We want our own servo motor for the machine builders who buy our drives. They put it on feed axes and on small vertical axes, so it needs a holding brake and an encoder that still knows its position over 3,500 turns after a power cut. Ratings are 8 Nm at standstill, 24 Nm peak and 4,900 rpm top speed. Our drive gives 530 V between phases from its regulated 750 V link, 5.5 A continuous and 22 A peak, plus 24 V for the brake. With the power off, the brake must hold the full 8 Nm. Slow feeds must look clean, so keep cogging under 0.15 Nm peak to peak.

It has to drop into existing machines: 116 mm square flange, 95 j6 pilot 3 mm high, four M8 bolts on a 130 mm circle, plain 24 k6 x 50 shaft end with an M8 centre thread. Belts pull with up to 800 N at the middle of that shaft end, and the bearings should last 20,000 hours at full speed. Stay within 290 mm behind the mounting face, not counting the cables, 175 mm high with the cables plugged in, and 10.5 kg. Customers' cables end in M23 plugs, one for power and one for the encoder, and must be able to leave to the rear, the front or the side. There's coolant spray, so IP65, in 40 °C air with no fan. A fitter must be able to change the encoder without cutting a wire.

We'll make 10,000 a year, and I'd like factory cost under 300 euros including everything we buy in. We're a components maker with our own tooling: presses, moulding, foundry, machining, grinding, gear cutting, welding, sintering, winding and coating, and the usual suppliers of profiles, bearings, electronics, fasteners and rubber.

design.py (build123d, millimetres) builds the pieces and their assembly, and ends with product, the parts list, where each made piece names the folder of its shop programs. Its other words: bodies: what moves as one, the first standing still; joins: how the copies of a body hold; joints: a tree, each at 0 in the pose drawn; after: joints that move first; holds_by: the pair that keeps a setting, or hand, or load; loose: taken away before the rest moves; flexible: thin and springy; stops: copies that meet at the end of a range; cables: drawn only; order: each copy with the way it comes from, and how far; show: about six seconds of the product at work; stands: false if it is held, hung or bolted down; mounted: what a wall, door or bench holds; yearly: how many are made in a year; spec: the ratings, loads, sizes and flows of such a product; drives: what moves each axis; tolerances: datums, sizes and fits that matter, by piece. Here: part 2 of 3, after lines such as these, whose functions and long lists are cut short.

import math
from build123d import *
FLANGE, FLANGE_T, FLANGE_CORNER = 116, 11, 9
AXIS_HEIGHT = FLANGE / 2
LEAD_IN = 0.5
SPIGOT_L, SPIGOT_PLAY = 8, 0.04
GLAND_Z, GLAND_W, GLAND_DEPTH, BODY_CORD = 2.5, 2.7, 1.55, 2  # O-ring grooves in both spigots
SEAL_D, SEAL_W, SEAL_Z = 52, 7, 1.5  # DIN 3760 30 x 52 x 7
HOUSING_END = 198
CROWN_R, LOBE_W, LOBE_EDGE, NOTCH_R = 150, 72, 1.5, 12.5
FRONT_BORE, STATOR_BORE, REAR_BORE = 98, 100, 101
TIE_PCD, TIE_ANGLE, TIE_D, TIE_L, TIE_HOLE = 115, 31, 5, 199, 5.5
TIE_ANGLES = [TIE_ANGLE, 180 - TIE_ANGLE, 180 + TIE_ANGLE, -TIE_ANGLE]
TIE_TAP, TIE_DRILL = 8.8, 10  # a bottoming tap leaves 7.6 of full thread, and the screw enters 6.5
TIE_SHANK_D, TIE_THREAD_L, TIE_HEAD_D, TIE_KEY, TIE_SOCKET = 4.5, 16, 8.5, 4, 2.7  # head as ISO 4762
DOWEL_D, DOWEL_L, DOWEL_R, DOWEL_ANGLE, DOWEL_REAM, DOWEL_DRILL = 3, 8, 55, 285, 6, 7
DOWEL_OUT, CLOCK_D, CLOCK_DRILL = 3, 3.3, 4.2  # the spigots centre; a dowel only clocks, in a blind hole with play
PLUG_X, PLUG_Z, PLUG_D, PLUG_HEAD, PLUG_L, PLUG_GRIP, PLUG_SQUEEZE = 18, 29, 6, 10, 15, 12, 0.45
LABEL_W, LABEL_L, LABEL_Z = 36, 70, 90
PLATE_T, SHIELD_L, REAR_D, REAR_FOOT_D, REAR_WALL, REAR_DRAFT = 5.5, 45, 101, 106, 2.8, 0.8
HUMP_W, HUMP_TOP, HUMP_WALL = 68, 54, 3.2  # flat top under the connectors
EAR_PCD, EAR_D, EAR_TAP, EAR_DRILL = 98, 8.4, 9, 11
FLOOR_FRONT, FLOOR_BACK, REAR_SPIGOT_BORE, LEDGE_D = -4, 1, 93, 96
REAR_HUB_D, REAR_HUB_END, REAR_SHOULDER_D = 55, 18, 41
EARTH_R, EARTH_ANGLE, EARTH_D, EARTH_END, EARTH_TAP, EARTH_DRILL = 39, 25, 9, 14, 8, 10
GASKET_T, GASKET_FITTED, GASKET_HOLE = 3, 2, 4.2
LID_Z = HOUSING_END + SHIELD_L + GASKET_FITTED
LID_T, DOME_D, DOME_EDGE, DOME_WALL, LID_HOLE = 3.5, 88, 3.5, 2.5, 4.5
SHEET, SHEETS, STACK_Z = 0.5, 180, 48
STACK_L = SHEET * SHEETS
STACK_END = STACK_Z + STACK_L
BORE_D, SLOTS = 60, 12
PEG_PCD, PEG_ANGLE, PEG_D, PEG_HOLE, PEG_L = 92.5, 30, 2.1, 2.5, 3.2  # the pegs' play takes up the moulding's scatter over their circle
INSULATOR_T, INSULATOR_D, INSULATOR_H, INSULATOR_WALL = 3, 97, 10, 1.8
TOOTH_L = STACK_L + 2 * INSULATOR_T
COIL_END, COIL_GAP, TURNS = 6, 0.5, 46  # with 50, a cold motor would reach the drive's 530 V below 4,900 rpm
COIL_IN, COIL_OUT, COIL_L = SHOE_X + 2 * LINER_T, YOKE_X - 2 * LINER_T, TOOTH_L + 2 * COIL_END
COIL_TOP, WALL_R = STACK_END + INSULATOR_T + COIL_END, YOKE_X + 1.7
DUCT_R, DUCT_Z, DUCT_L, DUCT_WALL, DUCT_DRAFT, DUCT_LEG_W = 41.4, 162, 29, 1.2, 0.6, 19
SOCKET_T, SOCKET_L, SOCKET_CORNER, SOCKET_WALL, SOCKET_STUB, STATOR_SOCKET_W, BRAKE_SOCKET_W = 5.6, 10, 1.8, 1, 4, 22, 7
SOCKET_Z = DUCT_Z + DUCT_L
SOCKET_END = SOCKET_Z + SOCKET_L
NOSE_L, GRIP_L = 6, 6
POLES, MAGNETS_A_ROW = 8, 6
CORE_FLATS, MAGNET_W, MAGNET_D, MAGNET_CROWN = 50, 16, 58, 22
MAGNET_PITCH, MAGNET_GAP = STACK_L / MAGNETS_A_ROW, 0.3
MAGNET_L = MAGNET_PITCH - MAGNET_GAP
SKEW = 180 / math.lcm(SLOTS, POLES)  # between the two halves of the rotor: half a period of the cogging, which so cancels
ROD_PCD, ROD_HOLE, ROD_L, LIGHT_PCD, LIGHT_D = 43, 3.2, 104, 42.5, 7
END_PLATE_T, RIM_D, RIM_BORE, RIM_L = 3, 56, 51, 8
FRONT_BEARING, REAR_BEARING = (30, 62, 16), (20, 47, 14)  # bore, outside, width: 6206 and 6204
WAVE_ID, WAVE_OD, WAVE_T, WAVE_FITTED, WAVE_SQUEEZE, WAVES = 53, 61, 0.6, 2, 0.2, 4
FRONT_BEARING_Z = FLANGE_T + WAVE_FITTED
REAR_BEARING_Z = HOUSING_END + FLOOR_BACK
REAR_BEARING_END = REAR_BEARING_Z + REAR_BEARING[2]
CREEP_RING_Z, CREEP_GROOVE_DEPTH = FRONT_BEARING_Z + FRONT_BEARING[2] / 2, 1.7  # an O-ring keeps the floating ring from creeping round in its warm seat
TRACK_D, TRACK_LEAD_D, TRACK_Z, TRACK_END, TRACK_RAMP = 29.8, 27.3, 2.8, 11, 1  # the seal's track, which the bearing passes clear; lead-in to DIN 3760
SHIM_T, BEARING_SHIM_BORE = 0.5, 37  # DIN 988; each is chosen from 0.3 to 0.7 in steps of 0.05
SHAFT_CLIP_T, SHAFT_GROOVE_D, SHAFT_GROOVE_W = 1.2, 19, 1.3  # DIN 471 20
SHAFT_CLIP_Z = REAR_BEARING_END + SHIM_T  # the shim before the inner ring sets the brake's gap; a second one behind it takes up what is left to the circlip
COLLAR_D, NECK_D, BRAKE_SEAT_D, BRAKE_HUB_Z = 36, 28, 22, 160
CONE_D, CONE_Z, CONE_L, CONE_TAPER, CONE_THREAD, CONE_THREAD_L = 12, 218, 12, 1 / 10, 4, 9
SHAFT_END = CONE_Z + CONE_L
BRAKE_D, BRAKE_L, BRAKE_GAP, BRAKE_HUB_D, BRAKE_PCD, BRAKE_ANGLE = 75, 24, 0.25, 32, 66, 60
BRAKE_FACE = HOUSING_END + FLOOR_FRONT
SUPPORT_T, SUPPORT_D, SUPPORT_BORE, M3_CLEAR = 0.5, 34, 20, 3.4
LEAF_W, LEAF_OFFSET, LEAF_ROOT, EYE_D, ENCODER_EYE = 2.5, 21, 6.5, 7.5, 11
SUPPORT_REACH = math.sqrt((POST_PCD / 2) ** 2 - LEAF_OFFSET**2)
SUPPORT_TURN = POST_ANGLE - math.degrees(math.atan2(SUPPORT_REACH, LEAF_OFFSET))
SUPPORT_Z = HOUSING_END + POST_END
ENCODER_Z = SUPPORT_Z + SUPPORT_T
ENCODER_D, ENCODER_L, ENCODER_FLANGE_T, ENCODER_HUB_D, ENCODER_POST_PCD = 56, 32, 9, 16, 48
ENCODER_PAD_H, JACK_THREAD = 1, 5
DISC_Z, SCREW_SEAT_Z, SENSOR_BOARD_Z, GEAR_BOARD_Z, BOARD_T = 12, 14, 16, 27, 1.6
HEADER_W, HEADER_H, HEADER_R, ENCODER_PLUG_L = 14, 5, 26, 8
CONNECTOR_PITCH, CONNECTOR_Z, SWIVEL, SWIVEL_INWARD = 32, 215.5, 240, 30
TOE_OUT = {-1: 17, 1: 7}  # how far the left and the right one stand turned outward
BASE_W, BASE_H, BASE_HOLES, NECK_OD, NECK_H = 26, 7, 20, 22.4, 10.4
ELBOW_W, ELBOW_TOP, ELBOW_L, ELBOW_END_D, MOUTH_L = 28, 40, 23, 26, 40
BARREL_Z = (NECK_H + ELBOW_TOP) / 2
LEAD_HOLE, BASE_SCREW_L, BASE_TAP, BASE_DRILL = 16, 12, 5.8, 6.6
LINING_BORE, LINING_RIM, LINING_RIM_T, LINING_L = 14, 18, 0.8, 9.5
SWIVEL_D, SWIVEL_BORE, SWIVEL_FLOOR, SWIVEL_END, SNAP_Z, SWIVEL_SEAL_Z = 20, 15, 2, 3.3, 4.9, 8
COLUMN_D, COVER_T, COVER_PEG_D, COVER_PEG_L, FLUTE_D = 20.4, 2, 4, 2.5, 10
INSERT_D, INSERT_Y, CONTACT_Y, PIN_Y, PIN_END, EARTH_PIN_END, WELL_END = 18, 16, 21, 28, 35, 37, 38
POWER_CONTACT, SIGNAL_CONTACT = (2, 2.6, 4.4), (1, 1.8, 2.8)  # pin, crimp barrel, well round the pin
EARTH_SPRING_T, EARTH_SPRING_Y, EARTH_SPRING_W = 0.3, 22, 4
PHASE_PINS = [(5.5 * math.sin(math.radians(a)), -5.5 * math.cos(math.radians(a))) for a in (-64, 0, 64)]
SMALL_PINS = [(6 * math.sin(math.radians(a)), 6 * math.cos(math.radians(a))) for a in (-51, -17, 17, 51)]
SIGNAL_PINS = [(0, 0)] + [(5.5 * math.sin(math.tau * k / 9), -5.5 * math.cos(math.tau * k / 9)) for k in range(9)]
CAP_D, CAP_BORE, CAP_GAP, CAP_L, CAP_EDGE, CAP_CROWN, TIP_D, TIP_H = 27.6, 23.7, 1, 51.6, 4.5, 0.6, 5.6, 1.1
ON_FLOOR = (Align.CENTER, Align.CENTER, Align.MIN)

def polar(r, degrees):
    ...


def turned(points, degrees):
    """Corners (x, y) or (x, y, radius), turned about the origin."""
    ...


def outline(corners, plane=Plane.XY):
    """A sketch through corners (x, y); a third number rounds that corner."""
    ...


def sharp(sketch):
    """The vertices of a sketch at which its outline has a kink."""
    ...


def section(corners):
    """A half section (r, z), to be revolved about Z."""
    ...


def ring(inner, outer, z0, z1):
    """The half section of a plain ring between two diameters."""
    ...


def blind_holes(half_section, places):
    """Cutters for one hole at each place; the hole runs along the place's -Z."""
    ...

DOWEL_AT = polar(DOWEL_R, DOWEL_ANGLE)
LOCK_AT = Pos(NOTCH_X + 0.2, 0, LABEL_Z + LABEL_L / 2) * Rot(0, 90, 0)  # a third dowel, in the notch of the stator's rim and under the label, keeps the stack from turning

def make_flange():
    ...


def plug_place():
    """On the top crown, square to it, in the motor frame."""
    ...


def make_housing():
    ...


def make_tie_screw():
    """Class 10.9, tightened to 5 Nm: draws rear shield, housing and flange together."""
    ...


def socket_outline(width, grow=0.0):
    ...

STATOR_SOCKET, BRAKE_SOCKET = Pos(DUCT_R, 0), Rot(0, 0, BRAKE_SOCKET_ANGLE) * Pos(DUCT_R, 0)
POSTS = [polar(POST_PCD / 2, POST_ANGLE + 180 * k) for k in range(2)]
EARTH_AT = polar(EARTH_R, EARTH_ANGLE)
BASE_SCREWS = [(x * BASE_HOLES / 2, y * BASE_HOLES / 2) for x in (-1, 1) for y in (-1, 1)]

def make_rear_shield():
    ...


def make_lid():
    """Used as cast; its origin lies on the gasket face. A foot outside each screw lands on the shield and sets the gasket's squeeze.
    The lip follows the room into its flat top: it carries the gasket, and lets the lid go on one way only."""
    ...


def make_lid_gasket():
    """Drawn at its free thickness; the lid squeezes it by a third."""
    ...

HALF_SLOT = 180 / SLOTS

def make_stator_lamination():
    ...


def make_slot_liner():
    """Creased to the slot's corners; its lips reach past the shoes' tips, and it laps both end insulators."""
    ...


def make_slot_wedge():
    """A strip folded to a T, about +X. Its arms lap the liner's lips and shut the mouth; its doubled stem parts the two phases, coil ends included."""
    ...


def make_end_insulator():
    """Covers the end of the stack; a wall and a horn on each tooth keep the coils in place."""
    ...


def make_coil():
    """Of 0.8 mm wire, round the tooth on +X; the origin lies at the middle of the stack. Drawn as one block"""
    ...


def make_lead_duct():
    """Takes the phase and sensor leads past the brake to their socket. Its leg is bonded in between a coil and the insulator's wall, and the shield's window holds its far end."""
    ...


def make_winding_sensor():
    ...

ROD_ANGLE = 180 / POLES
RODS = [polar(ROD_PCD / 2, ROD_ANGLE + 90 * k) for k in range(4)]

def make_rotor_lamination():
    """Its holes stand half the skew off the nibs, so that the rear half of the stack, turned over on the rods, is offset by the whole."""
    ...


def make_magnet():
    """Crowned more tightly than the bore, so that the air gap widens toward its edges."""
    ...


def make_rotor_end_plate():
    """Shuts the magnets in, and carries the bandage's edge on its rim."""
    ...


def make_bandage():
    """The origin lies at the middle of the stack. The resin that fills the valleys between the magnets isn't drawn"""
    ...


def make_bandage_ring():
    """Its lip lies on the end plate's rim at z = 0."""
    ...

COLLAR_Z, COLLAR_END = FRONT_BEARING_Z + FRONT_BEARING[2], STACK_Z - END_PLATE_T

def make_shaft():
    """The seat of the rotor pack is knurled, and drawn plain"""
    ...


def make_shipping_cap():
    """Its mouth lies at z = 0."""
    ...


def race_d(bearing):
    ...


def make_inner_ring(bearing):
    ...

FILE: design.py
def make_outer_ring(bearing):
    """With its balls and both seals."""
    _, d, w = bearing
    land = d / 2 - (d - race_d(bearing)) / 4
    with BuildPart() as outer:
        revolve(section([(race_d(bearing) / 2 + 0.05, 0.3), (land, 0.3), (land, 0), (d / 2, 0, 0.6), (d / 2, w, 0.6), (land, w), (land, w - 0.3),
                         (race_d(bearing) / 2 + 0.05, w - 0.3)]), Axis.Z)
    return outer.part


BALLS, BALL_D = 9, 9.5
BALL_PCD = (FRONT_BEARING[0] + FRONT_BEARING[1]) / 2


def raceway():
    with BuildPart() as groove:
        with Locations((0, 0, FRONT_BEARING[2] / 2)):
            Torus(BALL_PCD / 2, BALL_D / 2 + 0.02)
    return groove.part


def make_front_inner_ring():
    with BuildPart() as inner:
        add(make_inner_ring(FRONT_BEARING))
        add(raceway(), mode=Mode.SUBTRACT)
    return inner.part


def make_front_balls():
    middle = FRONT_BEARING[2] / 2
    with BuildPart() as balls:
        revolve(ring(BALL_PCD - 3, BALL_PCD + 3, middle - 0.8, middle + 0.8), Axis.Z)
        with Locations((0, 0, middle)):
            with PolarLocations(BALL_PCD / 2, BALLS, 20):
                Sphere(BALL_D / 2, rotation=(0, 90, 0))
    return balls.part


def make_front_outer_ring():
    """With both seals. It floats in its seat against the wave spring."""
    _, d, w = FRONT_BEARING
    lip, land = race_d(FRONT_BEARING) / 2 + 0.05, BALL_PCD / 2 + 3
    with BuildPart() as outer:
        revolve(section([(lip, 0.3), (land, 0.3), (land, 0), (d / 2, 0, 0.6), (d / 2, w, 0.6), (land, w), (land, w - 0.3), (lip, w - 0.3), (lip, w - 1.5),
                         (land, w - 1.5), (land, 1.5), (lip, 1.5)]), Axis.Z)
        add(raceway(), mode=Mode.SUBTRACT)
    return outer.part


def make_wave_spring():
    """Four waves, 4 high when free; drawn a little into the flange and the bearing."""
    r, rise, steps = (WAVE_ID + WAVE_OD) / 4, (WAVE_FITTED - WAVE_T) / 2 + WAVE_SQUEEZE, 8 * WAVES
    with BuildPart() as spring:
        for half in (0, 1):
            for k in range(half * steps // 2, (half + 1) * steps // 2 + 1):
                with BuildSketch(Plane.XZ.rotated((0, 0, 360 * k / steps))):
                    with Locations((r, WAVE_FITTED / 2 + rise * math.sin(math.tau * WAVES * k / steps))):
                        Rectangle((WAVE_OD - WAVE_ID) / 2, WAVE_T)
            loft()
    return spring.part


def make_circlip(inner, outer, thickness, lug_r):
    with BuildPart() as clip:
        with BuildSketch():
            Circle(outer / 2)
            Circle(inner / 2, mode=Mode.SUBTRACT)
            with PolarLocations(lug_r, 2, -14, 56):
                Circle(2.2)
                Circle(1, mode=Mode.SUBTRACT)
            Rectangle(outer, 2.4, align=(Align.MIN, Align.CENTER), mode=Mode.SUBTRACT)
        extrude(amount=thickness)
    return clip.part


def make_shim(bore, outside):
    with BuildPart() as shim:
        revolve(ring(bore + 0.1, outside - 0.1, 0, SHIM_T), Axis.Z)
    return shim.part


def make_o_ring(bore, cord):
    with BuildPart() as o_ring:
        Torus((bore + cord) / 2, cord / 2)
    return o_ring.part


SEAL_CASE = [(18.6, 0.3), (23.3, 0.3), (24.8, 1), (24.8, 6), (23.8, 6), (23.8, 1.6), (23, 1.3), (18.6, 1.3)]
GARTER_R, GARTER_Z, GARTER_D = 17.4, 5, 1.6


def make_seal_case():
    with BuildPart() as case:
        revolve(section(SEAL_CASE), Axis.Z)
    return case.part


def make_seal_rubber():
    """Jacket, diaphragm and lip, bonded to the steel case."""
    lip, outer = TRACK_D / 2, SEAL_D / 2
    with BuildPart() as rubber:
        revolve(section([(lip + 0.6, 1.6), (17.2, 0, 1), (18.6, 0), *SEAL_CASE[:1], *SEAL_CASE[:0:-1], (23.3, 0), (outer - 0.5, 0), (outer + 0.1, 0.6),
                         (outer + 0.1, SEAL_W - 1), (outer - 0.4, SEAL_W), (23.2, SEAL_W), (23.2, 2.2), (17.6, 2.2), (GARTER_R - GARTER_D / 2, 3.4),
                         (GARTER_R - GARTER_D / 2, 6.2), (lip + 0.8, 6.2), (lip - 0.25, GARTER_Z)]), Axis.Z)
    return rubber.part


def make_garter_spring():
    with BuildPart() as garter:
        with Locations((0, 0, GARTER_Z)):
            Torus(GARTER_R, GARTER_D / 2)
    return garter.part


def make_plug():
    """Drawn at its free size; the hole squeezes it, and its barb opens behind the wall."""
    r, fat = PLUG_D / 2, PLUG_D / 2 + PLUG_SQUEEZE
    with BuildPart() as plug:
        revolve(section([(0, 0.5), (PLUG_HEAD / 2, 0.5, 0.3), (PLUG_HEAD / 2, 0), (r, 0), (fat, -1.5), (fat, -PLUG_GRIP / 2), (r - 0.2, -PLUG_GRIP / 2 - 1.5), (r - 0.2, -PLUG_GRIP),
                         (r + 0.7, -PLUG_GRIP), (r - 0.8, -PLUG_L), (0, -PLUG_L)]), Axis.Z)
    return plug.part


def make_rating_label():
    with BuildPart() as label:
        with BuildSketch():
            with PolarLocations(CROWN_R - FLANGE / 2, 1, 180):
                Circle(CROWN_R + 0.15)
                Circle(CROWN_R, mode=Mode.SUBTRACT)
            Rectangle(FLANGE, LABEL_W, align=(Align.MIN, Align.CENTER), mode=Mode.INTERSECT)
        extrude(amount=LABEL_L)
    return label.part


# ---------------------------------------------------------------- bought: screws and pins


NUT_H = 2.4


def shank(d, length):
    return [(d / 2, 0), (d / 2, 0.12 * d - length), (0.38 * d, -length), (0, -length)]


def make_cap_screw(d, length):
    """ISO 4762."""
    head, key = 1.5 * d + 1, d - 1
    with BuildPart() as screw:
        revolve(section([(0, d), (head / 2 - 0.08 * d, d), (head / 2, 0.9 * d), (head / 2, 0), *shank(d, length)]), Axis.Z)
        with BuildSketch(Plane.XY.offset(d)):
            RegularPolygon(key / 2, 6, major_radius=False)
        extrude(amount=-0.55 * d, mode=Mode.SUBTRACT)
    return screw.part


def make_button_screw(length):
    """ISO 7380, M3."""
    with BuildPart() as screw:
        revolve(section([(0, 1.65), (1.3, 1.65), (2.5, 0.85, 2), (2.85, 0.25), (2.85, 0), *shank(3, length)]), Axis.Z)
        with BuildSketch(Plane.XY.offset(1.65)):
            RegularPolygon(1, 6, major_radius=False)
        extrude(amount=-1.04, mode=Mode.SUBTRACT)
    return screw.part


def make_nut():
    """ISO 4032, M3."""
    with BuildPart() as nut:
        with BuildSketch():
            RegularPolygon(2.75, 6, major_radius=False)
        extrude(amount=NUT_H)
        revolve(section([(1.5, 0), (2.7, 0), (3.3, 0.4), (3.3, NUT_H - 0.4), (2.7, NUT_H), (1.5, NUT_H)]), Axis.Z, mode=Mode.INTERSECT)
    return nut.part


def make_rod():
    with BuildPart() as rod:
        Cylinder(1.5, ROD_L, align=(Align.CENTER, Align.CENTER, Align.MAX))
    return rod.part


def make_dowel():
    with BuildPart() as dowel:
        Cylinder(DOWEL_D / 2, DOWEL_L, align=ON_FLOOR)
        chamfer(dowel.edges().filter_by(GeomType.CIRCLE), 0.3)
    return dowel.part


LUG_T, LUG_L, SPRING_WASHER_T = 0.8, 13, 0.5


def make_earth_lug():
    with BuildPart() as lug:
        with BuildSketch():
            Circle(4)
            Rectangle(3.6, LUG_L, align=(Align.CENTER, Align.MIN))
            Circle(2.15, mode=Mode.SUBTRACT)
        extrude(amount=LUG_T)
        with BuildSketch(Plane.XZ.offset(-LUG_L)):
            with Locations((0, 1.8)):
                Circle(1.7)
        extrude(amount=6)
    return lug.part


def make_spring_washer():
    with BuildPart() as washer:
        revolve(ring(4.3, 9, 0, SPRING_WASHER_T), Axis.Z)
    return washer.part


# ---------------------------------------------------------------- bought: brake and encoder

BRAKE_THREAD_L = 9


def plug_nose(width):
    """What a plug pushes into its socket, from the socket's mouth down; one corner is cut off as its key."""
    x, y = SOCKET_T / 2 - SOCKET_WALL, width / 2 - SOCKET_WALL
    with BuildPart() as nose:
        extrude(outline([(-x, -y, 0.8), (x, -y, 0.8), (x, y - x), (0, y), (-x, y, 0.8)]), amount=NOSE_L, dir=(0, 0, -1))
    return nose.part


def socket_body(width):
    """Its mouth lies at z = 0. The contacts of sockets and plugs aren't drawn"""
    with BuildPart() as socket:
        extrude(socket_outline(width), amount=-SOCKET_L)
        chamfer(socket.edges().group_by(Axis.Z)[-1], 0.6)
        add(plug_nose(width), mode=Mode.SUBTRACT)
    return socket.part


def make_stator_socket():
    """Three phase and two sensor contacts; its stub sits in the end of the lead duct."""
    with BuildPart() as socket:
        add(socket_body(STATOR_SOCKET_W))
        extrude(Plane.XY.offset(-SOCKET_L) * socket_outline(STATOR_SOCKET_W, -DUCT_WALL), amount=-SOCKET_STUB)
    return socket.part


def make_lead_plug(width):
    """Takes the leads' crimped contacts once they are through the lead sleeve, and latches in its socket. Its catch isn't drawn"""
    with BuildPart() as plug:
        extrude(socket_outline(width), amount=GRIP_L)
        add(plug_nose(width))
    return plug.part


def make_brake_body():
    """Poles, permanent magnet and coil, with a socket; the mounting face lies at z = 0. Its pilot clamps the fixed bearing's outer ring, through a shim chosen 0.03 tight."""
    r, bore, pilot = BRAKE_D / 2, BRAKE_HUB_D / 2 + 0.5, (REAR_BEARING[1] - SPIGOT_PLAY) / 2
    end, relief = REAR_BEARING_Z - SHIM_T - BRAKE_FACE, REAR_SHOULDER_D / 2 - 1
    with BuildPart() as body:
        revolve(section([(bore, 2), (relief, 2), (relief, end), (pilot - LEAD_IN, end), (pilot, end - LEAD_IN), (pilot, 0), (r, 0), (r, -10), (r - 1, -10), (r - 1, -14), (r, -14),
                         (r, -BRAKE_L), (r - 5, -BRAKE_L), (r - 5, 1 - BRAKE_L), (bore + 7, 1 - BRAKE_L), (bore + 7, -BRAKE_L), (bore, -BRAKE_L)]), Axis.Z)
        with PolarLocations(BRAKE_PCD / 2, 3, BRAKE_ANGLE):
            Cylinder(2, 2 * BRAKE_THREAD_L, mode=Mode.SUBTRACT)
        with Locations(Pos(0, 0, SOCKET_END - BRAKE_FACE) * BRAKE_SOCKET):
            add(socket_body(BRAKE_SOCKET_W))
            with Locations((SOCKET_T / 2, 0, -SOCKET_L)):
                Box(SOCKET_T + 2, BRAKE_SOCKET_W, 6, align=(Align.MAX, Align.CENTER, Align.MAX))
    return body.part


def make_brake_armature():
    """Hub, flat spring and armature; the origin lies on the shaft's shoulder, which the hub is pressed up to. A shim at its nose sets the air gap.
    Without current it closes; it is drawn released"""
    face, end = BRAKE_FACE - BRAKE_L - BRAKE_GAP - BRAKE_HUB_Z, REAR_BEARING_Z - SHIM_T - BRAKE_HUB_Z
    bore, hub, nose, r = BRAKE_SEAT_D / 2, BRAKE_HUB_D / 2, NECK_D / 2, BRAKE_D / 2 - 1
    with BuildPart() as armature:
        revolve(section([(bore + LEAD_IN, 0), (hub, 0), (hub, 2.5), (r - 8, 2.5), (r - 8, face - 4), (r, face - 4), (r, face), (hub + 3, face), (hub + 3, face - 3.5),
                         (hub, face - 3.5), (hub, end - 4), (nose, end - 4), (nose, end), (bore, end), (bore, LEAD_IN)]), Axis.Z)
    return armature.part


ENCODER_SCREWS = turned([(ENCODER_EYE, LEAF_OFFSET), (-ENCODER_EYE, -LEAF_OFFSET)], SUPPORT_TURN)
ENCODER_THREAD_L, CONE_FLOOR = 7, SHAFT_END + 1 - ENCODER_Z


def make_encoder_flange():
    """Holds the encoder's own bearings; three posts carry the boards, and two pads hold the torque support clear."""
    r, bore = ENCODER_D / 2, ENCODER_HUB_D / 2 + 0.05
    with BuildPart() as flange:
        revolve(section([(bore, ENCODER_PAD_H), (r, ENCODER_PAD_H), (r, 3), (r - 1.5, 3), (r - 1.5, 5), (r, 5), (r, 7), (r - 0.8, 7), (r - 0.8, ENCODER_FLANGE_T),
                         (bore, ENCODER_FLANGE_T)]), Axis.Z)
        with Locations((0, 0, ENCODER_FLANGE_T)):
            with PolarLocations(ENCODER_POST_PCD / 2, 3, 30):
                Cylinder(2.2, SENSOR_BOARD_Z - ENCODER_FLANGE_T, align=ON_FLOOR)
            with Locations((0, -16)):  # light source
                Box(8, 6, 2, align=ON_FLOOR)
        with Locations(*ENCODER_SCREWS):
            Cylinder(EYE_D / 2 - 0.5, ENCODER_PAD_H, align=ON_FLOOR)
            Cylinder(1.5, ENCODER_THREAD_L, align=ON_FLOOR, mode=Mode.SUBTRACT)
    return flange.part


def make_encoder_shaft():
    """Hollow, with a 1:10 cone; its far end drives the turn counter. The centre screw passes through an M5 thread, in which a screw jacks it off the cone."""
    start = CONE_Z + 0.5 - ENCODER_Z
    cone = lambda z: (CONE_D - (z + ENCODER_Z - CONE_Z) * CONE_TAPER) / 2
    hub, end = ENCODER_HUB_D / 2, GEAR_BOARD_Z - 1
    with BuildPart() as shaft:
        revolve(section([(cone(start), start), (hub, start), (hub, DISC_Z), (hub - 2, DISC_Z), (hub - 2, SENSOR_BOARD_Z), (hub - 3, SENSOR_BOARD_Z), (hub - 3, end),
                         (3.8, end), (3.8, SCREW_SEAT_Z), (JACK_THREAD / 2, SCREW_SEAT_Z), (JACK_THREAD / 2, CONE_FLOOR), (cone(CONE_FLOOR), CONE_FLOOR)]), Axis.Z)
    return shaft.part


def make_code_disc():
    with BuildPart() as disc:
        revolve(ring(ENCODER_HUB_D - 4, 41, DISC_Z, DISC_Z + 1), Axis.Z)
    return disc.part


def make_sensor_board():
    """Detector below; chips and the keyed socket above."""
    top = SENSOR_BOARD_Z + BOARD_T
    with BuildPart() as board:
        revolve(ring(14, ENCODER_D - 3, SENSOR_BOARD_Z, top), Axis.Z)
        with Locations((0, -16, SENSOR_BOARD_Z - 1.5)):
            Box(8, 6, 1.5, align=ON_FLOOR)
        with Locations((0, 0, top)):
            with PolarLocations(16, 3, 200, 210):
                Box(6, 9, 1.6, align=ON_FLOOR)
            with Locations((0, HEADER_R - 4)):
                Box(HEADER_W, 8, HEADER_H, align=ON_FLOOR)
        with Locations((0, HEADER_R - 2, top + 1)):
            Box(HEADER_W - 2, 4, HEADER_H - 2, align=ON_FLOOR, mode=Mode.SUBTRACT)
            with Locations((0, 0, HEADER_H - 2)):
                Box(3, 4, 1, align=ON_FLOOR, mode=Mode.SUBTRACT)
    return board.part


def make_gear_board():
    """The turn counter: three wheels under a board on spacers. Their teeth are left off"""
    with BuildPart() as board:
        revolve(ring(9, ENCODER_D - 3, GEAR_BOARD_Z, GEAR_BOARD_Z + BOARD_T), Axis.Z)
        with Locations((0, 0, SENSOR_BOARD_Z + BOARD_T)):
            with PolarLocations(ENCODER_POST_PCD / 2, 3, 30):
                Cylinder(2.2, GEAR_BOARD_Z - SENSOR_BOARD_Z - BOARD_T, align=ON_FLOOR)
        with Locations((0, 0, GEAR_BOARD_Z - 3.5)):
            with PolarLocations(13.5, 3, 90):
                Cylinder(8, 1.5, align=ON_FLOOR)
                Cylinder(2.5, 3.5, align=ON_FLOOR)
    return board.part


def make_encoder_cap():
    r = ENCODER_D / 2
    with BuildPart() as cap:
        revolve(section([(r - 0.8, 7), (r, 7), (r, ENCODER_L, 1.5), (4.5, ENCODER_L), (4.5, ENCODER_L - 0.8), (r - 0.8, ENCODER_L - 0.8, 0.7)]), Axis.Z)
        with Locations((0, r, SENSOR_BOARD_Z + BOARD_T - 1)):
            Box(HEADER_W + 2, 8, HEADER_H + 2, align=ON_FLOOR, mode=Mode.SUBTRACT)
    return cap.part


def make_encoder_plug():
    """Keyed; the origin lies at the middle of the socket's mouth."""
    with BuildPart() as plug:
        with Locations((0, ENCODER_PLUG_L / 2)):
            Box(HEADER_W, ENCODER_PLUG_L, HEADER_H)
        with Locations((0, -2)):
            Box(HEADER_W - 2, 4, HEADER_H - 2)
        with Locations((0, -2, HEADER_H / 2 - 0.5)):
            Box(2.8, 4, 1)
    return plug.part


def support_outline():
    """A stiff middle on two pairs of slender leaves, square to each other: one pair goes to the posts, the other to the encoder.
    Each pair bends across its length, so the encoder follows the shaft every way (under 200 N/mm) and still can't turn (2,000 Nm/rad)."""
    edge, root = LEAF_OFFSET + LEAF_W / 2, LEAF_OFFSET - LEAF_ROOT
    with BuildSketch(mode=Mode.PRIVATE) as half:
        for x0, y0, x1, y1 in ((0, -SUPPORT_D / 2, SUPPORT_D / 2, 0), (root, -edge, edge, -root),
                               (edge - LEAF_W, -edge, edge, SUPPORT_REACH), (-ENCODER_EYE, -edge, edge, LEAF_W - edge)):
            with Locations((x0, y0)):
                Rectangle(x1 - x0, y1 - y0, align=Align.MIN)
        with Locations(Pos(LEAF_OFFSET, SUPPORT_REACH) * Rot(0, 0, -90), Pos(-ENCODER_EYE, -LEAF_OFFSET)):
            Circle(EYE_D / 2)
    with BuildSketch() as support:
        Circle(SUPPORT_D / 2)
        with PolarLocations(0, 2):
            add(half.sketch)
        fillet(sharp(support), 1)
    return support.sketch.rotate(Axis.Z, SUPPORT_TURN)


def make_torque_support():
    with BuildPart() as support:
        with BuildSketch():
            add(support_outline())
            Circle(SUPPORT_BORE / 2, mode=Mode.SUBTRACT)
            with Locations(*POSTS, *ENCODER_SCREWS):
                Circle(M3_CLEAR / 2, mode=Mode.SUBTRACT)
        extrude(amount=SUPPORT_T)
    return support.part


# ---------------------------------------------------------------- bought: connectors

STOP_ARC = (360 - SWIVEL) / 2
BASE_SEAL_BORE, SWIVEL_SEAL_BORE, SMALL_CORD = 21, 17, 1.5


def make_connector_base():
    """The lug on its floor stops the elbow; turned half round, it serves the other side."""
    r = SWIVEL_D / 2
    with BuildPart() as base:
        with BuildSketch():
            RectangleRounded(BASE_W, BASE_W, 2)
        extrude(amount=BASE_H)
        Cylinder(NECK_OD / 2, NECK_H, align=ON_FLOOR)
        revolve(section([(0, 0), (LEAD_HOLE / 2, 0), (LEAD_HOLE / 2, SWIVEL_FLOOR), (r, SWIVEL_FLOOR), (r, SNAP_Z - 0.55), (r + 0.5, SNAP_Z - 0.55), (r + 0.5, SNAP_Z + 0.55),
                         (r, SNAP_Z + 0.55), (r, NECK_H - 0.6), (r + 0.3, NECK_H), (0, NECK_H)]), Axis.Z, mode=Mode.SUBTRACT)
        revolve(ring(0, LINING_RIM + 0.4, 0, LINING_RIM_T), Axis.Z, mode=Mode.SUBTRACT)
        revolve(ring(BASE_SEAL_BORE - 0.4, BASE_SEAL_BORE + 2 * SMALL_CORD + 0.6, 0, 1.15), Axis.Z, mode=Mode.SUBTRACT)
        revolve(Rot(0, 0, -STOP_ARC / 2) * ring(LEAD_HOLE + 0.4, SWIVEL_D + 1, SWIVEL_FLOOR - 0.5, SWIVEL_END - 0.1), Axis.Z, STOP_ARC)
        with Locations(*BASE_SCREWS):
            Hole(1.6)
    return base.part


ELBOW_FOOT, COLLAR_TOP, COLUMN_TOP = NECK_H + 0.1, NECK_H + 0.8, ELBOW_TOP - COVER_T
COVER_PEG = (0, -COLUMN_D / 4, COLUMN_TOP)
HANGING = (Align.CENTER, Align.CENTER, Align.MAX)


def make_elbow_cover():
    """The elbow's round back, with two flutes under a flat roof. Pulled off, it leaves two of the base's screws open to a driver, and the other two after half a turn."""
    half = ELBOW_W / 2
    with BuildPart() as cover:
        revolve(section([(0, ELBOW_FOOT), (half, ELBOW_FOOT, 5), (half, ELBOW_TOP, 1.2), (0, ELBOW_TOP)]), Axis.Z, -180)
        revolve(section([(0, 0), (half, 0), (half, COLLAR_TOP), (COLUMN_D / 2, COLLAR_TOP), (COLUMN_D / 2, COLUMN_TOP), (0, COLUMN_TOP)]), Axis.Z, mode=Mode.SUBTRACT)
        flute = section([(0, NECK_H - 1), (FLUTE_D / 2, NECK_H - 1), (FLUTE_D / 2, ELBOW_TOP - 3, 3), (0, ELBOW_TOP - 3)])
        add(blind_holes(flute, [Pos(*polar(half + 2.6, a)) for a in (-45, -135)]), mode=Mode.SUBTRACT)
        with Locations(COVER_PEG):
            Cylinder(COVER_PEG_D / 2, COVER_PEG_L, align=HANGING)
    return cover.part


def make_connector_elbow():
    """A slim column under the cover, and a barrel that tapers to the mouth."""
    half, r, gland = ELBOW_W / 2, SWIVEL_D / 2 - 0.04, SWIVEL_D / 2 - 1.15
    with BuildPart() as elbow:
        revolve(ring(0, COLUMN_D, ELBOW_FOOT, COLUMN_TOP), Axis.Z, -180)
        root = [(-half, ELBOW_FOOT, 5), (half, ELBOW_FOOT, 5), (half, ELBOW_TOP, 1.2), (-half, ELBOW_TOP, 1.2)]
        e = ELBOW_END_D / 2
        end = [(x * e, BARREL_Z + z * e, e - 1) for x, z in ((-1, -1), (1, -1), (1, 1), (-1, 1))]
        loft([outline(root, Plane.XZ), outline(end, Plane.XZ.offset(-ELBOW_L))], ruled=True)
        with Locations(COVER_PEG):
            Cylinder(COVER_PEG_D / 2, COVER_PEG_L + 0.3, align=HANGING, mode=Mode.SUBTRACT)
        revolve(section([(0, SWIVEL_END), (r - 0.3, SWIVEL_END), (r, SWIVEL_END + 0.3), (r, SNAP_Z - 0.55), (r - 1.1, SNAP_Z - 0.55), (r - 1.1, SNAP_Z + 0.55), (r, SNAP_Z + 0.55),
                         (r, SWIVEL_SEAL_Z - 1), (gland, SWIVEL_SEAL_Z - 1), (gland, SWIVEL_SEAL_Z + 1), (r, SWIVEL_SEAL_Z + 1), (r, NECK_H), (NECK_OD / 2, NECK_H),
                         (NECK_OD / 2, COLLAR_TOP), (0, COLLAR_TOP)]), Axis.Z)
        revolve(Rot(0, 0, 90 - STOP_ARC / 2) * ring(LEAD_HOLE, SWIVEL_D - 0.8, SWIVEL_FLOOR + 0.1, SWIVEL_END), Axis.Z, STOP_ARC)
        Cylinder(SWIVEL_BORE / 2, BARREL_Z, align=ON_FLOOR, mode=Mode.SUBTRACT)
        bore, seat = INSERT_D / 2 - 1, INSERT_D / 2 + 1
        barrel = section([(0, -bore), (bore, -bore, bore - 0.5), (bore, INSERT_Y), (seat, INSERT_Y), (seat, MOUTH_L), (0, MOUTH_L)])
        add(blind_holes(barrel, [Pos(0, 0, BARREL_Z) * Rot(-90, 0, 0) * Rot(0, 0, -90)]), mode=Mode.SUBTRACT)
    return elbow.part


def make_connector_sleeve():
    """The mouth, with the M23 x 1 thread for the cable plug's nut and a key; Z points out of the elbow."""
    r = INSERT_D / 2
    with BuildPart() as sleeve:
        revolve(section([(r, INSERT_Y), (r + 1, INSERT_Y), (r + 1, ELBOW_L), (10.5, ELBOW_L), (10.5, 25.5), (11.5, 25.5), (11.5, 31), (10.5, 32), (10.5, MOUTH_L),
                         (r + 0.3, MOUTH_L), (r, MOUTH_L - 0.3)]), Axis.Z)
        with Locations((0, -r, INSERT_Y)):
            Box(2, 2, MOUTH_L - INSERT_Y - 2, align=ON_FLOOR)
    return sleeve.part


def insert_body(end, pins):
    """The keyed plug of plastic, with a chamber for each (x, up, contact)."""
    with BuildPart() as insert:
        with BuildSketch(Plane.XY.offset(INSERT_Y)):
            Circle(INSERT_D / 2)
            with Locations((0, -INSERT_D / 2)):
                Rectangle(2.1, 2.1, mode=Mode.SUBTRACT)
        extrude(amount=end - INSERT_Y)
        for x, up, (_, barrel, well) in pins:
            half = section([(0, INSERT_Y), (barrel / 2, INSERT_Y), (barrel / 2, PIN_Y), (well / 2, PIN_Y), (well / 2, MOUTH_L), (0, MOUTH_L)])
            add(blind_holes(half, [Pos(x, -up)]), mode=Mode.SUBTRACT)
    return insert.part


def make_power_insert():
    """No live metal faces another: each crimp lies 5 deep in a chamber of its own, and each pin 3 below the mouth of a well that the cable plug's tower enters."""
    with BuildPart() as insert:
        add(insert_body(WELL_END, [(*at, POWER_CONTACT) for at in [(0, 0), *PHASE_PINS]] + [(*at, SIGNAL_CONTACT) for at in SMALL_PINS]))
        with Locations((0, 0, EARTH_SPRING_Y)):
            Box(EARTH_SPRING_T, INSERT_D, EARTH_SPRING_W + 0.5, align=(Align.CENTER, Align.MAX, Align.MIN), mode=Mode.SUBTRACT)
    return insert.part


def make_signal_insert():
    with BuildPart() as insert:
        add(insert_body(PIN_Y, [(*at, SIGNAL_CONTACT) for at in SIGNAL_PINS]))
        revolve(ring(0, SWIVEL_BORE, INSERT_Y, CONTACT_Y), Axis.Z, mode=Mode.SUBTRACT)
    return insert.part


def make_earth_spring():
    """A hairpin blade in the power insert that bonds the earth contact to the shell; drawn a little into the sleeve's key."""
    inner, outer, z0, z1 = -POWER_CONTACT[1] / 2, 1 - INSERT_D / 2, EARTH_SPRING_Y, EARTH_SPRING_Y + EARTH_SPRING_W
    blade = [(inner, z0), (outer + 0.2, z0), (outer - 0.2, z1 - 0.6), (outer + 0.3, z1), (outer + 0.6, z1), (outer + 0.8, z0 + 0.8), (outer + 1.6, z0 + 0.8), (outer + 1.6, z1), (inner, z1)]
    with BuildPart() as spring:
        extrude(outline(blade, Plane.YZ), amount=EARTH_SPRING_T / 2, both=True)
    return spring.part


def make_contact(contact, tip):
    pin, barrel, _ = contact
    with BuildPart() as part:
        revolve(section([(0, CONTACT_Y), (barrel / 2, CONTACT_Y), (barrel / 2, PIN_Y), (pin / 2, PIN_Y), (pin / 2, tip, pin * 0.4), (0, tip)]), Axis.Z)
    return part.part


def make_lead_sleeve():
    """Lines a lead hole; the connector's base holds its rim down."""
    r, bore = LEAD_HOLE / 2, LINING_BORE / 2
    with BuildPart() as sleeve:
        revolve(section([(bore, LINING_RIM_T, 0.5), (LINING_RIM / 2, LINING_RIM_T), (LINING_RIM / 2, 0), (r - 0.1, 0), (r - 0.1, -LINING_L, 0.3), (bore, -LINING_L, 0.5)]), Axis.Z)
    return sleeve.part


def make_snap_ring():
    with BuildPart() as snap:
        with BuildSketch(Plane.XZ):
            with Locations((SWIVEL_D / 2 - 0.05, 0)):
                Circle(0.5)
        revolve(axis=Axis.Z, revolution_arc=335)
    return snap.part


# ---------------------------------------------------------------- places

MOTOR = Location(Plane(origin=(0, 0, AXIS_HEIGHT), x_dir=(-1, 0, 0), z_dir=(0, 1, 0)))
FLIP = Rot(180, 0, 0)
SIDES = (-1, 1)  # power connector on the left, encoder connector on the right


def along(z, x=0.0, y=0.0):
    return MOTOR * Pos(x, y, z)


def seat(side):
    return Pos(side * CONNECTOR_PITCH / 2, CONNECTOR_Z, AXIS_HEIGHT + FLANGE / 2)


def swivel(side):
    return seat(side) * Rot(0, 0, -side * TOE_OUT[side])


def mouth(side):
    return swivel(side) * Pos(0, 0, BARREL_Z) * Rot(-90, 0, 0)


STACK_MIDDLE = STACK_Z + STACK_L / 2
SENSOR_ANGLE = 60
GLAND_MIDDLE = GLAND_Z + GLAND_W / 2
HEADER_Z = ENCODER_Z + SENSOR_BOARD_Z + BOARD_T + HEADER_H / 2
LUG_Z = HOUSING_END + EARTH_END


def rotor_sheet_place(k):
    """The front half of the stack lies face up on the rods, the rear half face down."""
    if k < SHEETS // 2:
        return along(STACK_Z + SHEET * k) * Rot(0, 0, -SKEW / 2)
    return along(STACK_Z + SHEET * (k + 1)) * Rot(0, 0, 2 * ROD_ANGLE + SKEW / 2) * FLIP


def magnet_angle(pole, j):
    return 360 / POLES * pole + (-SKEW if j < MAGNETS_A_ROW // 2 else SKEW) / 2


MAGNET_SPOTS = [(pole, j) for pole in range(POLES) for j in range(MAGNETS_A_ROW)]

if __name__ == "__main__":
    stator_sheet, rotor_sheet = make_stator_lamination(), make_rotor_lamination()
    liner, wedge, coil, insulator = make_slot_liner(), make_slot_wedge(), make_coil(), make_end_insulator()
    magnet, end_plate, band_ring = make_magnet(), make_rotor_end_plate(), make_bandage_ring()
    tie_screw, rod, nut, dowel, brake_shim = make_tie_screw(), make_rod(), make_nut(), make_dowel(), make_shim(REAR_BEARING[0], NECK_D)
    m4x12, m3x5, m3x12 = make_cap_screw(4, 12), make_button_screw(5), make_button_screw(BASE_SCREW_L)
    base, elbow, cover, sleeve, snap_ring = make_connector_base(), make_connector_elbow(), make_elbow_cover(), make_connector_sleeve(), make_snap_ring()
    base_seal, swivel_seal = make_o_ring(BASE_SEAL_BORE, SMALL_CORD), make_o_ring(SWIVEL_SEAL_BORE, SMALL_CORD)
    power_pin, signal_pin, lead_sleeve = make_contact(POWER_CONTACT, PIN_END), make_contact(SIGNAL_CONTACT, PIN_END), make_lead_sleeve()
    assembly = Compound(children=[
        along(FLANGE_T) * make_housing(),  # Housing-1

        along(0) * make_flange(),  # Flange-1
        along(HOUSING_END) * make_rear_shield(),  # Rear shield-1
        along(LID_Z) * make_lid(),  # Lid-1
        along(LID_Z - (GASKET_T + GASKET_FITTED) / 2) * make_lid_gasket(),  # Lid gasket-1
        *[along(LID_Z + LID_T, *polar(EAR_PCD / 2, 45 + 90 * k)) * m4x12 for k in range(4)],  # Lid screw
        *[along(HOUSING_END + PLATE_T, *polar(TIE_PCD / 2, a)) * tie_screw for a in TIE_ANGLES],  # Tie screw
        *[place * dowel for place in (*[along(z, *DOWEL_AT) for z in (FLANGE_T - DOWEL_OUT, HOUSING_END + DOWEL_OUT - DOWEL_L)], MOTOR * LOCK_AT)],  # Dowel
        along(FLANGE_T + GLAND_MIDDLE) * make_o_ring(FRONT_BORE - 2 * BODY_CORD, BODY_CORD),  # Front O-ring-1
        along(HOUSING_END - GLAND_MIDDLE) * make_o_ring(REAR_BORE - 2 * BODY_CORD, BODY_CORD),  # Rear O-ring-1
        MOTOR * plug_place() * make_plug(),  # Sealing plug-1
        along(LABEL_Z) * make_rating_label(),  # Rating label-1
        *[along(STACK_Z + SHEET * k) * stator_sheet for k in range(SHEETS)],  # Stator lamination
        *[along(STACK_Z - INSULATOR_T) * Rot(0, 0, HALF_SLOT * (2 * k + 1)) * liner for k in range(SLOTS)],  # Slot liner
        *[place * insulator for place in (along(STACK_Z) * Rot(0, 0, 2 * PEG_ANGLE) * FLIP, along(STACK_END))],  # End insulator
        *[along(STACK_MIDDLE) * Rot(0, 0, 2 * HALF_SLOT * k) * coil for k in range(SLOTS)],  # Coil
        *[along(COIL_TOP - COIL_L) * Rot(0, 0, HALF_SLOT * (2 * k + 1)) * wedge for k in range(SLOTS)],  # Slot wedge
        along(COIL_TOP) * Rot(0, 0, SENSOR_ANGLE) * Pos(DUCT_R, 0) * make_winding_sensor(),  # Winding sensor-1
        along(DUCT_Z) * STATOR_SOCKET * make_lead_duct(),  # Lead duct-1
        along(SOCKET_END) * STATOR_SOCKET * make_stator_socket(),  # Stator socket-1
        along(SOCKET_END) * STATOR_SOCKET * make_lead_plug(STATOR_SOCKET_W),  # Stator plug-1
        along(0) * make_shaft(),  # Shaft-1
        *[rotor_sheet_place(k) * rotor_sheet for k in range(SHEETS)],  # Rotor lamination
        *[place * end_plate for place in (along(STACK_Z) * Rot(0, 0, 2 * ROD_ANGLE) * FLIP, along(STACK_END))],  # Rotor end plate
        *[along(STACK_MIDDLE + ROD_L / 2, *at) * rod for at in RODS],  # Rotor rod
        *[along(z, *at) * Rot(0, 0, ROD_ANGLE + 90 * k + 30) * nut for z in (COLLAR_END - NUT_H, STACK_END + END_PLATE_T) for k, at in enumerate(RODS)],  # Rotor nut
        *[along(STACK_Z + MAGNET_PITCH * j + MAGNET_GAP / 2) * Rot(0, 0, magnet_angle(pole, j)) * magnet for pole, j in MAGNET_SPOTS],  # Magnet
        along(STACK_MIDDLE) * make_bandage(),  # Bandage-1
        *[place * Pos(0, 0, END_PLATE_T + RIM_L) * band_ring for place in (along(STACK_Z) * FLIP, along(STACK_END))],  # Bandage ring
        along(FRONT_BEARING_Z) * make_front_inner_ring(),  # Front bearing inner ring-1
        along(FRONT_BEARING_Z) * make_front_balls(),  # Front bearing balls-1
        along(FRONT_BEARING_Z) * make_front_outer_ring(),  # Front bearing outer ring-1
        along(REAR_BEARING_Z) * make_inner_ring(REAR_BEARING),  # Rear bearing inner ring-1
        along(REAR_BEARING_Z) * make_outer_ring(REAR_BEARING),  # Rear bearing outer ring-1
        along(FLANGE_T) * make_wave_spring(),  # Wave spring-1
        along(CREEP_RING_Z) * make_o_ring(FRONT_BEARING[1], BODY_CORD),  # Bearing O-ring-1
        along(REAR_BEARING_Z - SHIM_T) * make_shim(BEARING_SHIM_BORE, REAR_BEARING[1]),  # Bearing shim-1
        *[along(z) * brake_shim for z in (REAR_BEARING_Z - SHIM_T, REAR_BEARING_END)],  # Brake shim
        along(SHAFT_CLIP_Z) * make_circlip(SHAFT_GROOVE_D, 24.2, SHAFT_CLIP_T, 12.3),  # Shaft circlip-1
        along(SEAL_Z) * make_seal_rubber(),  # Shaft seal-1
        along(SEAL_Z) * make_seal_case(),  # Seal case-1
        along(SEAL_Z) * make_garter_spring(),  # Seal garter-1
        along(BRAKE_FACE) * make_brake_body(),  # Brake body-1
        along(BRAKE_HUB_Z) * make_brake_armature(),  # Brake armature-1
        *[along(HOUSING_END + FLOOR_BACK, *polar(BRAKE_PCD / 2, BRAKE_ANGLE + 120 * k)) * m4x12 for k in range(3)],  # Brake screw
        along(SOCKET_END) * BRAKE_SOCKET * make_lead_plug(BRAKE_SOCKET_W),  # Brake plug-1
        along(LUG_Z, *EARTH_AT) * Rot(0, 0, EARTH_ANGLE) * make_earth_lug(),  # Earth lug-1
        along(LUG_Z + LUG_T, *EARTH_AT) * make_spring_washer(),  # Earth washer-1
        along(LUG_Z + LUG_T + SPRING_WASHER_T, *EARTH_AT) * make_cap_screw(4, 8),  # Earth screw-1
        along(SUPPORT_Z) * make_torque_support(),  # Torque support-1
        *[along(SUPPORT_Z, *at) * FLIP * m3x5 for at in ENCODER_SCREWS],  # Encoder body screw
        *[along(ENCODER_Z, *at) * m3x5 for at in POSTS],  # Support screw
        along(ENCODER_Z) * make_encoder_flange(),  # Encoder flange-1
        along(ENCODER_Z) * make_encoder_shaft(),  # Encoder shaft-1
        along(ENCODER_Z) * make_code_disc(),  # Code disc-1
        along(ENCODER_Z) * make_sensor_board(),  # Encoder sensor board-1
        along(ENCODER_Z) * make_gear_board(),  # Encoder gear board-1
        along(ENCODER_Z) * make_encoder_cap(),  # Encoder cap-1
        along(ENCODER_Z + SCREW_SEAT_Z) * m4x12,  # Encoder centre screw-1
        along(HEADER_Z, 0, HEADER_R) * make_encoder_plug(),  # Encoder plug-1
        *[seat(side) * lead_sleeve for side in SIDES],  # Lead sleeve
        *[seat(side) * Rot(0, 0, 90 + 90 * side) * base for side in SIDES],  # Connector base
        *[seat(side) * Pos(0, 0, 0.575) * base_seal for side in SIDES],  # Base O-ring
        *[seat(side) * Pos(x, y, BASE_H) * m3x12 for side in SIDES for x, y in BASE_SCREWS],  # Base screw
        *[swivel(side) * elbow for side in SIDES],  # Connector elbow
        *[swivel(side) * cover for side in SIDES],  # Elbow cover
        *[mouth(side) * sleeve for side in SIDES],  # Connector sleeve
        *[swivel(side) * Pos(0, 0, SWIVEL_SEAL_Z) * swivel_seal for side in SIDES],  # Swivel O-ring
        *[swivel(side) * Pos(0, 0, SNAP_Z) * snap_ring for side in SIDES],  # Snap ring
        mouth(-1) * make_power_insert(),  # Power insert-1
        mouth(1) * make_signal_insert(),  # Signal insert-1
        mouth(-1) * make_earth_spring(),  # Earth spring-1
        mouth(-1) * make_contact(POWER_CONTACT, EARTH_PIN_END),  # Earth contact-1
        *[mouth(-1) * Pos(x, -up) * power_pin for x, up in PHASE_PINS],  # Power contact
        *[mouth(side) * Pos(x, -up) * signal_pin for side, pins in zip(SIDES, (SMALL_PINS, SIGNAL_PINS)) for x, up in pins],  # Signal contact
        along(-CAP_GAP) * make_shipping_cap(),  # Shipping cap-1
    ])


# ---------------------------------------------------------------- wiring


def point(x, y, z):
    """From the motor frame to the product's."""
    return [-x, z, AXIS_HEIGHT + y]


def way(x, y, z):
    return [-x, z, y]


def via(x, y, z, direction=(0, 0, 1)):
    return ["frame", point(x, y, z), way(*direction)]


def round_via(r, angle, z, sense=1):
    """A point on a wire that runs round the axis."""
    return via(*polar(r, angle), z, (*polar(sense, angle + 90), 0))


def terminal(coil_angle, r, end):
    """Where a coil's wire starts (end = -1) or ends (end = 1), as an angle."""
    return coil_angle + end * math.degrees(1.5 / r)


def link(r0, a0, r1, a1, rise):
    """A sleeved wire from one coil's end, round the axis, to another's."""
    bend, turn = 4, math.degrees(4 / r0)
    steps = max(1, round((a1 - a0) / 30))
    arc = [round_via(r0 + (r1 - r0) * k / steps, a0 + turn + (a1 - a0 - 2 * turn) * k / steps, COIL_TOP + rise) for k in range(steps + 1)]
    heights = sorted({COIL_TOP, COIL_TOP + rise - bend})
    up, down = [via(*polar(r0, a0), z) for z in heights], [via(*polar(r1, a1), z, (0, 0, -1)) for z in heights[::-1]]
    return {"d": 1.2, "finish": "#d8cf9a plastic", "through": up + arc + down}


PHASE_D, SMALL_D, BEND = 2, 1.2, 6.5
PHASES = [(-30, 38, "black plastic"), (0, 36, "brown plastic"), (30, 34, "grey plastic")]  # first coil, radius of the links, colour
STAR = [(r, terminal(first + 270, r, 1)) for first, r, _ in PHASES]
PHASE_LANES, SENSOR_LANES, BRAKE_LANES = (-7.6, -3.4, 0.8), (8.4, 6.2), (1.2, -1.2)  # places across their sockets


def stator_lead(start, z, level, lane, d, colour):
    """From the coil ends round to the duct's mouth, and through the duct to the socket."""
    mouth_angle, turn = math.degrees(lane / DUCT_R), math.degrees((level - z) / DUCT_R)
    sense, last_turn = math.copysign(1, mouth_angle - start), math.degrees(min(BEND, DUCT_Z - level) / DUCT_R)
    across = [round_via(DUCT_R, a, level, sense) for a in (start + sense * turn, mouth_angle - sense * last_turn)] if abs(mouth_angle - start) > turn + last_turn else []
    return {"d": d, "finish": colour, "through": [via(*polar(DUCT_R, start), z), *across, via(DUCT_R, lane, min(DUCT_Z, level + BEND)), via(DUCT_R, lane, SOCKET_Z - SOCKET_STUB)]}


def into_power_plug(pin, offset):
    """Up through the pad and the swivel, round the elbow, and through a chamber of the insert to its contact."""
    x, up = pin
    out = [*polar(1, 90 + TOE_OUT[-1]), 0]
    rise = [via(CONNECTOR_PITCH / 2 - x, y, CONNECTOR_Z + offset, (0, 1, 0)) for y in (FLANGE / 2 - LINING_L - 1, FLANGE / 2)]
    start = swivel(-1) * Pos(x, offset, BARREL_Z + up - BEND)
    return [*rise, ["power elbow", list(start.position), [0, 0, 1]],
            *[["power elbow", list((mouth(-1) * Pos(x, -up, y)).position), out] for y in (offset + BEND, CONTACT_Y)]]


def harness_lead(socket, lane, crest, pin, offset, d, colour):
    """From a plug to its contact, in an arch that is the slack for plugging in and for the swivel."""
    x, y, _ = (socket * Pos(0, lane)).position
    heading, foot = math.degrees(math.atan2(y, x)), crest - BEND
    top = [round_via(DUCT_R - 0.5, heading + math.degrees(BEND / DUCT_R), crest)] if heading < EARTH_ANGLE - 20 else []
    return {"d": d, "finish": colour, "through": [via(x, y, SOCKET_END + GRIP_L), via(x, y, foot), *top, via(*polar(EARTH_R, EARTH_ANGLE), crest, (*polar(1, EARTH_ANGLE + 105), 0)),
                                                  *into_power_plug(pin, offset)]}


def earth_lead():
    barrel = Pos(*EARTH_AT) * Rot(0, 0, EARTH_ANGLE) * Pos(0, LUG_L, LUG_Z + 1.8)
    return {"d": PHASE_D, "finish": "green plastic", "through": [via(*barrel.position, (*polar(1, EARTH_ANGLE + 90), 0)), *into_power_plug((0, 0), 0)]}


def encoder_harness():
    x, y, bend = -CONNECTOR_PITCH / 2, HEADER_R + ENCODER_PLUG_L * 0.75, 11
    start = swivel(1) * Pos(0, 0, BARREL_Z - bend)
    return {"d": 3, "finish": "grey plastic", "through": [
        via(-HEADER_W / 2, y, HEADER_Z, (-1, 0, 0)), via(-HEADER_W / 2 - bend, y, HEADER_Z - bend, (0, 0, -1)), via(x - 1, y + bend + 2, CONNECTOR_Z, (0, 1, 0)),
        via(x, HUMP_TOP + 2, CONNECTOR_Z, (0, 1, 0)), ["encoder elbow", list(start.position), [0, 0, 1]],
        *[["encoder elbow", list((mouth(1) * Pos(0, 0, y)).position), [*polar(1, 90 - TOE_OUT[1]), 0]] for y in (bend, CONTACT_Y)]]}


# ---------------------------------------------------------------- product


def copies(name, count, first=1):
    return [f"{name}-{k}" for k in range(first, first + count)]


def put(names, come_from=None, travel=30, **words):
    step = {"put": [names] if isinstance(names, str) else names, **words}
    return {**step, "from": come_from, "travel": travel} if come_from else step


def blind_thread(d, pitch, x, y, z0, z1):
    return {"male": False, "d": d, "pitch": pitch, "from": [x, y, z0], "to": [x, y, z1]}


def fit(d, z, band, allowance=0):
    """A round face about Z, drawn at d + allowance, and the band on d that it is held to."""
    return {"at": [0, (d + allowance) / 2, z], "size": band if isinstance(band, str) else [round(limit - allowance, 3) for limit in band]}


FRONT, REAR, UP = [0, -1, 0], [0, 1, 0], [0, 0, 1]
STATOR_SHEETS, ROTOR_SHEETS = copies("Stator lamination", SHEETS), copies("Rotor lamination", SHEETS)
MAGNETS, COILS, LINERS, WEDGES = copies("Magnet", len(MAGNET_SPOTS)), copies("Coil", SLOTS), copies("Slot liner", SLOTS), copies("Slot wedge", SLOTS)
ENCODER = ["Encoder flange-1", "Encoder shaft-1", "Code disc-1", "Encoder sensor board-1", "Encoder gear board-1", "Encoder cap-1"]
SEAL = ["Shaft seal-1", "Seal case-1", "Seal garter-1"]
CONTACTS = [["Earth contact-1"] + copies("Power contact", 3) + copies("Signal contact", 4), copies("Signal contact", len(SIGNAL_PINS), 5)]
INSERTS = [["Power insert-1", "Earth spring-1"], ["Signal insert-1"]]
SWIVELS = {-1: "power swivel", 1: "encoder swivel"}
OUTWARD = {side: {SWIVELS[side]: 90 - TOE_OUT[side]} for side in SIDES}

BRAKE_UNIT = "permanent-magnet holding brake 10 Nm, 8 Nm guaranteed at 120 C, 24 V 0.75 A"
ENCODER_UNIT = "optical multiturn encoder 56 mm, 2048 periods, 4096 turns, 5 V 0.2 A"
SEAL_UNIT = "radial shaft seal DIN 3760 A 30 x 52 x 7 FKM"
ELBOW_UNIT = "M23 angled swivel housing for a receptacle"
INSERT_UNIT = "M23 power insert with earthing spring, 3 + PE + 4 poles, 630 V 28 A"
FRONT_BEARING_UNIT = "deep groove ball bearing 6206-2RS, 30 x 62 x 16"
PAINT = "#38393b paint"


def swivel_range(side):
    return [end - SWIVEL_INWARD - TOE_OUT[side] for end in (0, SWIVEL)]


def connector_steps(k, side):
    """The harness is crimped and latched into the elbow on the bench. Once the base is screwed down, its leads are dropped through it and the elbow snaps in.
    The power leads go through with bare contacts, which are then latched into the stator's and the brake's plug at the shield's open mouth."""
    n, out = k + 1, [*polar(1, 90 - side * TOE_OUT[side]), 0]
    return [
        put(f"Lead sleeve-{n}", UP, 15),
        {"group": f"base {n}", "steps": [put(f"Connector base-{n}"), put(f"Base O-ring-{n}", [0, 0, -1], 5)]},
        put(f"@base {n}", UP),
        put(copies("Base screw", 4, 4 * k + 1), UP),
        {"group": f"elbow {n}", "steps": [put([f"Connector elbow-{n}", f"Connector sleeve-{n}"]), put(INSERTS[k], out), put(CONTACTS[k], out),
                                         put(f"Swivel O-ring-{n}", [0, 0, -1], 10), put(f"Snap ring-{n}", [0, 0, -1], 10)]},
        put(f"@elbow {n}", UP),
        put(f"Elbow cover-{n}", UP, 35),
    ]


product = {
    "name": "Servo motor 116, 8 Nm, with holding brake and multiturn encoder",
    "yearly": 10000,
    "pieces": {
        "Housing": {"folder": "housing", "material": "aluminium 6063-T6", "finish": PAINT},
        "Flange": {"folder": "flange", "material": "aluminium A380", "finish": "aluminium",
                   "threads": [blind_thread(TIE_D, 0.8, *polar(TIE_PCD / 2, a), FLANGE_T, FLANGE_T - TIE_TAP) for a in TIE_ANGLES]},
        "Rear shield": {"folder": "rear_shield", "material": "aluminium A380", "finish": PAINT},
        "Lid": {"folder": "lid", "material": "aluminium A380", "finish": PAINT},
        "Lid gasket": {"folder": "lid_gasket", "material": "foam", "finish": "black rubber"},
        "Stator lamination": {"folder": "stator_lamination", "material": "electrical steel M400-50A", "finish": "steel"},
        "End insulator": {"folder": "end_insulator", "material": "PPS-GF40", "finish": "#e8dfc4 plastic"},
        "Lead duct": {"folder": "lead_duct", "material": "PPS-GF40", "finish": "#e8dfc4 plastic"},
        "Shaft": {"folder": "shaft", "material": "steel C45", "finish": "steel"},
        "Rotor lamination": {"folder": "rotor_lamination", "material": "electrical steel M400-50A", "finish": "steel"},
        "Rotor end plate": {"folder": "rotor_end_plate", "material": "aluminium 6061-T6", "finish": "aluminium"},
        "Bandage ring": {"folder": "bandage_ring", "material": "aluminium 6061-T6", "finish": "aluminium"},
        "Torque support": {"folder": "torque_support", "material": "stainless spring steel 301", "finish": "stainless steel", "flexible": True},
        "Tie screw": {"folder": "tie_screw", "material": "bolt steel 23MnB4", "finish": "blackened steel",
                      "threads": [{"male": True, "d": TIE_D, "pitch": 0.8, "from": [0, 0, TIE_THREAD_L - TIE_L], "to": [0, 0, -TIE_L]}]},
        "Shipping cap": {"folder": "shipping_cap", "material": "TPE", "finish": "#d01810 plastic"},
        "Slot liner": {"bought": f"slot insulation, aramid and polyester laminate 0.25 mm class 155, creased, {TOOTH_L:g} long", "material": "PET", "finish": "white plastic", "grams": 1.4},
        "Slot wedge": {"bought": f"slot closure and phase separator, aramid and polyester laminate 0.25 mm class 155, folded to a T, {COIL_L:g} long", "material": "PET",
                       "finish": "white plastic", "grams": 1},
        "Coil": {"bought": f"enamelled copper wire 0.8 mm grade 2 class 155, {TURNS} turns", "material": "copper", "finish": "copper", "grams": 49},
        "Winding sensor": {"bought": "temperature sensor KTY84-130 in a sleeve, 2 mA", "material": "silicone", "finish": "yellow plastic", "grams": 0.1},
        "Magnet": {"bought": f"NdFeB loaf magnet N38SH {MAGNET_W} x {MAGNET_L:g} x 4, crown R{MAGNET_CROWN}", "material": "NdFeB", "finish": "nickel", "grams": 6.2},
        "Bandage": {"bought": "glass fibre banding tape with epoxy, 0.3 mm", "material": "glass fibre", "finish": "#d8cf9a plastic", "grams": 11},
        "Front bearing inner ring": {"bought": FRONT_BEARING_UNIT, "material": "bearing steel 100Cr6", "finish": "steel", "grams": 60},
        "Front bearing balls": {"bought": FRONT_BEARING_UNIT, "material": "bearing steel 100Cr6", "finish": "steel", "grams": 38},
        "Front bearing outer ring": {"bought": FRONT_BEARING_UNIT, "material": "bearing steel 100Cr6", "finish": "steel", "grams": 102},
        "Rear bearing inner ring": {"bought": "BEARING 6204"},
        "Rear bearing outer ring": {"bought": "BEARING 6204"},
        "Wave spring": {"bought": "wave spring washer 53 x 61 x 0.6, 4 free, 200 N at 2", "material": "spring steel", "finish": "blackened steel", "grams": 3.4, "flexible": True},
        "Bearing shim": {"bought": "shim ring DIN 988 37 x 47 x 0.5", "material": "spring steel", "finish": "steel", "grams": 2.5},
        "Brake shim": {"bought": "shim ring DIN 988 20 x 28 x 0.5", "material": "spring steel", "finish": "steel", "grams": 1.2},
        "Shaft circlip": {"bought": "circlip DIN 471 20 x 1.2", "material": "spring steel", "finish": "blackened steel", "grams": 1.5, "flexible": True},
        "Shaft seal": {"bought": SEAL_UNIT, "material": "rubber FKM", "finish": "black rubber", "grams": 7},
        "Seal case": {"bought": SEAL_UNIT, "material": "steel DC01", "finish": "#5a524c paint", "grams": 11},
        "Seal garter": {"bought": SEAL_UNIT, "material": "spring steel", "finish": "steel", "grams": 1},
        "Brake body": {"bought": BRAKE_UNIT, "material": "steel", "finish": "zinc steel", "grams": 500,
                       "threads": [blind_thread(4, 0.7, *polar(BRAKE_PCD / 2, BRAKE_ANGLE + 120 * k), 0, -BRAKE_THREAD_L) for k in range(3)]},
        "Brake armature": {"bought": BRAKE_UNIT, "material": "steel", "finish": "blackened steel", "grams": 200},
